**Hand-over after the customer visit: roof hook for solar rails**

The customer fits solar panels on pitched, tiled roofs in snowy and windy places. They need a heavy roof hook: it is screwed to a rafter, passes out between two courses of tiles and carries the panel rail. They expect to buy 50,000 a year. It is a middle-priced trade item, and cost matters a good deal.

**Roof**
- Softwood rafters (C24), 60 to 100 mm wide. The tile trough may lie up to 70 mm to either side of the rafter's middle.
- Fixed with two or three 8 mm wood screws to EN 14592, heads up to 22 mm, supplied by the fitter.
- The lower tile's head stands up to 40 mm above the rafter. From there the tile rises 6 degrees, relative to the rafter, down the slope. Keep 8 mm clear of the head's end.
- The next tile laps it by 75 mm. The trough is 45 mm wide, and whatever passes between the courses may be 10 mm thick.
- The whole hook must fit within 200 x 200 mm, seen from above.

**Rail**
- Flat underside, 130 mm above the rafter before any packing and parallel to it.
- One M8 bolt from below, with at least 20 mm of adjustment along the slope and 50 mm free under its seat for a spanner.

**Loads (factored)**
- 1.0 kN square to the roof, pressing or lifting, together with 0.25 kN down the slope, at any rail setting.
- The hook must not touch the tile under load. Fitters can pack it up by a few millimetres.
- Lasting set: 1 mm at most.

**Other**
- 25 years outdoors, inland, without upkeep.
- Under 1.5 kg, since fitters carry boxes of ten up a ladder.
- No sharp edges near hands or cables.

# The design

## What the roof and the rail fix

The hook has to go down to the rafter above a tile's head, run out over that tile, come up past the next tile's lower edge and end in a flat seat for the rail. The tiles fix the lower half of this path and the rail fixes the top.

I size for 1.2 kN square to the roof and 0.31 kN down the slope, about a fifth over the brief. Two cases govern:

- **Snow with slope load** tips the foot downhill.
- **Wind uplift with slope load** opens the upper part of the hook.

## Where the rail sits

| Option | Result | Verdict |
|---|---|---|
| Flange points down the slope, beyond the riser | A bolt only 30 mm past the riser stands 134 mm from the leg: 1.2 kN x 134 = 161 N m, or 377 MPa at the foot | Too much beside a weld |
| Flange turns back over the leg | The bolt is 10 to 32 mm from the leg's middle: at most 38 N m from the roof load | Chosen |
| Height-adjustable arm in two pieces | Adds a clamped joint that can slip | The rail height is fixed and packing is allowed, so it buys nothing |

The price of turning back is a long lever on the riser. It is the better place for the stress, since no weld softens the metal there.

## One thickness or two

The arm needs thickness and the plate needs area.

| Option | Result | Verdict |
|---|---|---|
| One blank, 8 mm throughout | About 1.6 kg | Over the mass limit |
| One blank, 5 mm throughout | 131 N m on 167 mm³ = 790 MPa in the riser | Fails |
| 8 mm arm welded to a 5 mm plate | About 1.3 kg | Chosen |

## The arm between the tiles

The arm is a 40 x 8 mm flat bar with three bends. It fits the 45 mm trough. It is thinner than the 10 mm gap, but does not fit it together with the air that it needs beneath.

- **Run.** Its underside starts 45 mm above the rafter and rises 6 degrees with the tile. That leaves at least 5 mm of air along the tile.
- **Reach.** Leg and riser are 96 mm apart, face to face. The 8 mm gap at the tile's head and the 75 mm lap take 83 mm of that.
- **Flange.** It is 112 mm long over the riser and ends plumb above the leg. Its seat is 130 mm above the rafter.
- **Slot.** It is 10 x 30 mm, which gives an M8 bolt 22 mm of travel. At the bolt, about 66 mm is free between flange and run, and the upper tile takes some of it. The bolt head needs a washer.

**Riser.** The worst case is uplift with the bolt at the tip end of the slot, 94 mm from the riser's middle. 1.2 kN x 94 plus 0.31 kN x 60 gives 131 N m. The bar's section modulus is 40 x 8² / 6 = 427 mm³, so the stress is about 310 MPa. A 6 mm bar would see 547 MPa.

**Foot.** The worst case is snow with the bolt at the riser end: 1.2 kN x 32 plus 0.31 kN x 125 = 77 N m, or about 180 MPa. I count on only 230 MPa there, because welding softens the bar.

## Choosing the steel

- **Annealed 304** yields at about 230 MPa, which is too little for the riser.
- **Galvanised S355** is strong enough for the riser and cheaper. But tiles and the rail bolt can rub through the zinc, and nobody will inspect it under the tiles for 25 years.
- **304 in 1/8 hard temper** yields at 380 MPa at least and needs no coating.

The temper has a cost at the bends. With an inside radius of 8 mm, the outer skin stretches by 4/12 = 33%, and the steel is ordered with 35% elongation at least. A 6 mm radius would need 40%. Each lot of bar therefore gets a bend test.

## Finding the rafter with a fixed plate

The tile sets where the arm goes, so the plate has to find the timber. It measures 180 x 80 x 5 mm and has 13 holes of 9 mm:

- seven in a row 30 mm from the arm's edge, at 0, 30, 60 and 80 mm to each side of the middle;
- six in a row 68 mm from that edge, at 15, 45 and 70 mm.

Neighbouring holes in a row are at most 30 mm apart, so on a 60 mm rafter each row has a hole within 15 mm of the timber's middle. The rows are staggered, so no two screws share a line of grain.

**Screws.** If the near row takes the whole uplift and the plate pivots on its uphill edge, the pull is 1.2 kN x 103 / 50 = 2.5 kN with the arm over the rafter. Beside the rafter the plate also pries sideways on the screws: with the arm 70 mm off, the uplift has 1.2 kN x 90 = 108 N m about the plate's end, and the screws 20 and 30 mm from it must together hold over 4 kN. That has to be checked against their withdrawal strength before the test.

**Twist.** With the arm 70 mm off a 60 mm rafter, the plate carries the arm beside the timber. The torque about its centre line is 1.2 kN x 63 plus 0.31 kN x 127 = 115 N m. At the weakest section, through the hole 30 mm from the middle, this gives 195 MPa of shear. With 122 MPa of bending, the combined stress is about 360 MPa against 380. A 4 mm plate would see 304 MPa of shear, and 380 / √3 = 219 is the limit.

Close to the weld the softened steel stands only 133 MPa of shear, so it yields a little at the weld's toe. A 6 mm plate would bring the shear down to about that limit, but adds 0.11 kg, or over 5 tonnes of stainless a year. The model has 5 mm, but that stays open: the packing that the brief allows keeps the hook off the tile and does not stop the yielding. If the load test leaves a set over 1 mm, the plate must be 6 mm.

## Made in tens of thousands

| Piece | Material | Process | What it asks of the shape |
|---|---|---|---|
| Rafter plate | Stainless steel 304, 1/8 hard | Pierced and cropped from 80 mm strip in a progressive die, tumbled | Rectangle with 5 mm corner radii, which cost some scrap at each cut; webs thicker than the strip |
| Arm | Stainless steel 304, 1/8 hard | Cropped from flat bar; knee bent on a brake; heel and flange formed in a U-die; slot pierced last; tumbled | Foot cut square, tip with 5 mm corner radii (again some scrap at each cut), one bend radius, slot wider than the bar is thick |

The U is too deep for a brake's gooseneck, hence the press and U-die. The 10 mm slot is the ISO 273 coarse clearance for M8 and gives a sturdier punch than a closer fit.

Nothing is bought in. Screws, rail bolt and washer come from the fitter.

## Welding the foot

The leg stands on the plate, 5 mm in from its edge, which leaves land for a fillet and keeps the underside flat. The bead has a 3 mm throat and runs all round, with 308L filler. Taking the 77 N m as a couple between the two long beads, 77,000 / 8 / (40 x 3) = 80 MPa, against 520 / (√3 x 1.25) = 240 MPa for annealed 304. On the uphill side the bead ends 17.3 mm from the plate's edge, and a 22 mm screw head begins at 19 mm.

1. Degrease both pieces and lay the plate on two pins through its holes.
2. Lower the arm onto it, with the run pointing away from the plate.
3. Clamp the riser, and the flange parallel to the plate. The jig then sets the rail height, not the cropped foot.
4. Tack, weld and inspect.
5. Pickle, passivate and gauge the height.

## Check against the brief

| Target | Verdict |
|---|---|
| 1.0 kN each way with 0.25 kN down the slope | To be tested. Riser, foot and weld have margin by hand calculation at 1.2 and 0.31 kN; the bends and the plate's weld toe do not, and the screws' hold beside the rafter is open |
| Clear of the tile under load | To be tested. The run is estimated to sink 4 mm with the arm 45 mm off the rafter's middle and up to 7 mm at the outermost holes. Beyond 45 mm the hook must be packed up to 8 mm of air |
| Set of 1 mm at most | To be tested; estimated at 0.2 mm |
| 60 to 100 mm rafters, 70 mm to either side | Met for the plate's reach. Edge distance missed: a screw may stand 15 mm from the timber's edge, and EN 1995-1-1 asks 4 x 8 = 32 mm for one in withdrawal. Even the middle of a 60 mm rafter gives 30, so the screw needs an approval for less; if none allows 15 mm, the holes in each row must be set closer. Screw spacing missed too: the rows are 38 mm apart along the grain, and the same standard asks 7 x 8 = 56 mm, so the approval must allow that as well, or the far row must move 18 mm uphill on a wider plate. The hold there is to be tested |
| 8 mm screws, 22 mm heads | Met: 9 mm holes, 1.7 mm between head and bead. The holes at 60 and 80 mm are too close together for two 22 mm heads, so only one of them is used |
| Tile height, lap, trough and gap | Met for height, lap and trough: 45 mm high, 96 mm between leg and riser, 40 mm wide. Gap missed: the arm is 8 mm thick, but with the air beneath it, its top stands about 14 mm above the lower tile, or 17 mm when packed up, so the upper tile needs a notch at least 14 - 10 = 4 mm deep, or 7 mm when packed up, plus what the arm lifts in wind, which the load test must show. Question to the customer before release: can the tile spare that much, and may fitters cut it? A no means a new arm, which the model doesn't have: its thickness, the air that it needs beneath and its lift in wind must together stay within 10 mm |
| Rail seat at 130 mm, parallel | Met as dimensioned; every hook is gauged |
| 20 mm of adjustment, 50 mm free | Adjustment met: 22 mm. Spanner room not shown: 66 mm down to the arm, less the thickness of the upper tile, which may take 16 mm at most and is to be asked of the customer |
| Within 200 x 200 mm | Met: 179 x 180 mm |
| Under 1.5 kg | Met: about 1.3 kg |
| 25 years without upkeep | Expected of pickled 304 inland; not tested |
| No sharp edges | To be tested: tumbling takes off the burrs, which is to be checked on the first pieces. It would leave square corners square, so the flange's tip and the plate are cropped with 5 mm corner radii |
| Middle price | Not costed: steel, dies, welding and pickling must be priced at 50,000 a year before release |

Weak spots that stay open:

- The bends use nearly all of the steel's guaranteed stretch. If bars crack, the radius must grow: 10 mm needs 4/14 = 29%.
- Inside the bends the curvature raises the stress to about 400 MPa, above the bar's 380. Forming hardens the metal there, but only a load test can confirm it. The bar yields right through only at 380 x 40 x 8² / 4 = 243 N m, against 131; too much set would call for a thicker one, with a larger bend radius and a deeper notch in the upper tile.
- The plate yields slightly at the weld's toe when the arm stands well beside the rafter; 6 mm is the remedy.

design.py (build123d, millimetres) builds the pieces and their assembly, and ends with product, the parts list, where each made piece names the folder of its shop programs. Its other words: bodies: what moves as one, the first standing still; joins: how the copies of a body hold; order: each copy with the way it comes from, and how far; stands: false if it is held, hung or bolted down; mounted: what a wall, door or bench holds; carries: the load of its use; yearly: how many are made in a year; spec: the ratings, loads, sizes and flows of such a product; tools: tool points with their payload.

FILE: design.py
"""Heavy stainless roof hook that carries a PV rail above a tiled roof."""
from math import radians, tan

from build123d import *


# Strip and bar are 1.4301 (304) in this temper, which the listed grade leaves out
TEMPER = "1/8 hard to ASTM A666: yield 380 MPa and elongation 35% at least, on a 3.1 certificate (EN 10204)"
CORNER_RADIUS = 5  # plate and flange's tip, for hands and cables

# Rafter plate: x runs up the roof, y across the rafter
PLATE_LENGTH = 180
PLATE_WIDTH = 80
PLATE_THICKNESS = 5
HOLE_D = 9  # ISO 273 medium clearance for 8 mm wafer-head wood screws (EN 14592)
NEAR_ROW, FAR_ROW = 30, 68  # from the arm's edge
NEAR_HOLES = (0, 30, 60, 80)  # to each side of the middle
FAR_HOLES = (15, 45, 70)  # staggered, so that no two screws share a line of grain

# Arm: leg, run over the tile, riser and rail flange, bent from one flat bar
BAR_WIDTH = 40
BAR_THICKNESS = 8
BEND_RADIUS = 8  # inside
HEIGHT = 130  # rafter to the rail's seat
REACH = 112  # over leg and riser; the flange ends plumb above the leg
TILE_ROOM = 40  # plate to the underside of the run, at the leg
RUN_ANGLE = 6  # the run rises with the tile that it passes over
WELD_LAND = 5  # plate's edge to the leg
SLOT_LENGTH = 30
SLOT_WIDTH = 10
SLOT_FROM_TIP = 25  # to its middle

HOLES = [
    (row - PLATE_WIDTH / 2, y)
    for row, places in ((NEAR_ROW, NEAR_HOLES), (FAR_ROW, FAR_HOLES))
    for y in sorted({side * place for place in places for side in (-1, 1)})
]

# The bar's centre line in x and z, from the middle of its foot to its tip
SPAN = REACH - BAR_THICKNESS
KNEE_Z = TILE_ROOM + BAR_THICKNESS / 2 * tan(radians(90 - RUN_ANGLE) / 2)
HEEL_Z = KNEE_Z + SPAN * tan(radians(RUN_ANGLE))
SEAT_Z = HEIGHT - PLATE_THICKNESS
FLANGE_Z = SEAT_Z - BAR_THICKNESS / 2
TIP_X = BAR_THICKNESS / 2
CENTRE_LINE = [(0, 0), (0, KNEE_Z), (-SPAN, HEEL_Z), (-SPAN, FLANGE_Z), (TIP_X, FLANGE_Z)]
SLOT_X = TIP_X - SLOT_FROM_TIP
FOOT_X = WELD_LAND + BAR_THICKNESS / 2 - PLATE_WIDTH / 2  # the foot's place on the plate


def make_rafter_plate():
    """Flat plate with two rows of screw holes; origin in the middle of its underside."""
    with BuildPart() as plate:
        with BuildSketch():
            RectangleRounded(PLATE_WIDTH, PLATE_LENGTH, CORNER_RADIUS)
        extrude(amount=PLATE_THICKNESS)
        with Locations(*HOLES):
            Hole(HOLE_D / 2)
    return plate.part


def make_arm():
    """Flat bar with three bends and the rail slot; origin in the middle of its foot."""
    with BuildPart() as arm:
        with BuildSketch(Plane.XZ):
            with BuildLine():
                FilletPolyline(*CENTRE_LINE, radius=BEND_RADIUS + BAR_THICKNESS / 2)
            trace(line_width=BAR_THICKNESS)
        extrude(amount=BAR_WIDTH / 2, both=True)
        fillet(arm.edges().filter_by(Axis.Z).group_by(Axis.Z)[-1].group_by(Axis.X)[-1], CORNER_RADIUS)  # at the tip
        with BuildSketch(Plane.XY.offset(SEAT_Z)):
            with Locations((SLOT_X, 0)):
                SlotOverall(SLOT_LENGTH, SLOT_WIDTH)
        extrude(amount=-BAR_THICKNESS, mode=Mode.SUBTRACT)
    return arm.part


if __name__ == "__main__":
    rafter_plate = make_rafter_plate()
    arm = make_arm()
    assembly = Compound(children=[
        Location((0, 0, 0)) * rafter_plate,  # Rafter plate-1
        Location((FOOT_X, 0, PLATE_THICKNESS)) * arm,  # Arm-1
    ])

RAIL_SEAT = [FOOT_X + SLOT_X, 0, HEIGHT]
ROOF_LOAD = 1200  # N, design load square to the roof: snow down, wind up
SLOPE_LOAD = 310  # N down the slope

product = {
    "name": "Heavy PV roof hook",
    "yearly": 50000,
    # By hand, the design loads put about 310 MPa on the riser (which yields at 380)
    # and 180 on the foot (which the weld softens to 230). With the rafter under the outer holes, the softened plate just
    # yields at the weld's toe: the run sinks up to 7 and keeps 0.2 of it. A hook that stands over 45 off the rafter's
    # middle is therefore shimmed to clear the tile by 8, not 5.
    "pieces": {
        "Rafter plate": {"folder": "rafter_plate", "material": "stainless steel 304", "temper": TEMPER,
                         "finish": "stainless steel"},
        "Arm": {"folder": "arm", "material": "stainless steel 304", "temper": TEMPER, "finish": "stainless steel"},
    },
    "bodies": {"hook": ["Rafter plate-1", "Arm-1"]},
    # Welded in a jig that holds the plate on two pins, and the arm by its riser and by its flange, parallel to the plate.
    # MIG fillet of throat 3 all round the foot (EN 1993-1-8), 308L filler: legs of 4.3, but toward the plate's edge
    # 3.5 on the plate and 6 up the arm, which leaves 1.5 of the land
    "joins": [["Arm-1", "Rafter plate-1", "weld"]],
    "order": [
        {"put": ["Rafter plate-1"]},
        {"put": ["Arm-1"], "from": [0, 0, 1], "travel": 30},
    ],
    "stands": False,
    "mounted": ["Rafter plate-1"],
    "carries": [{"on": ["Arm-1"], "newtons": ROOF_LOAD}],
    "spec": {
        "size": [PLATE_WIDTH + REACH - BAR_THICKNESS - WELD_LAND, PLATE_LENGTH, HEIGHT],
        "grams": 1290,
        "mates": [  # screws, rail bolt and rail are not sold with the hook
            ["Rafter plate-1", "rafter, 8 mm wood screws", [0, 0, 0], [0, 0, -1]],
            ["Arm-1", "PV rail, slot for an M8 bolt", RAIL_SEAT, [0, 0, 1]],
        ],
        "swap": {"pull": [0, 0, 1], "grip": "Arm-1", "live": False, "tools": True},
        "loads": [
            {"on": "Arm-1", "newtons": ROOF_LOAD, "way": [0, 0, -1], "at": RAIL_SEAT},
            {"on": "Arm-1", "newtons": ROOF_LOAD, "way": [0, 0, 1], "at": RAIL_SEAT},
            {"on": "Arm-1", "newtons": SLOPE_LOAD, "way": [-1, 0, 0], "at": RAIL_SEAT},
        ],
    },
}
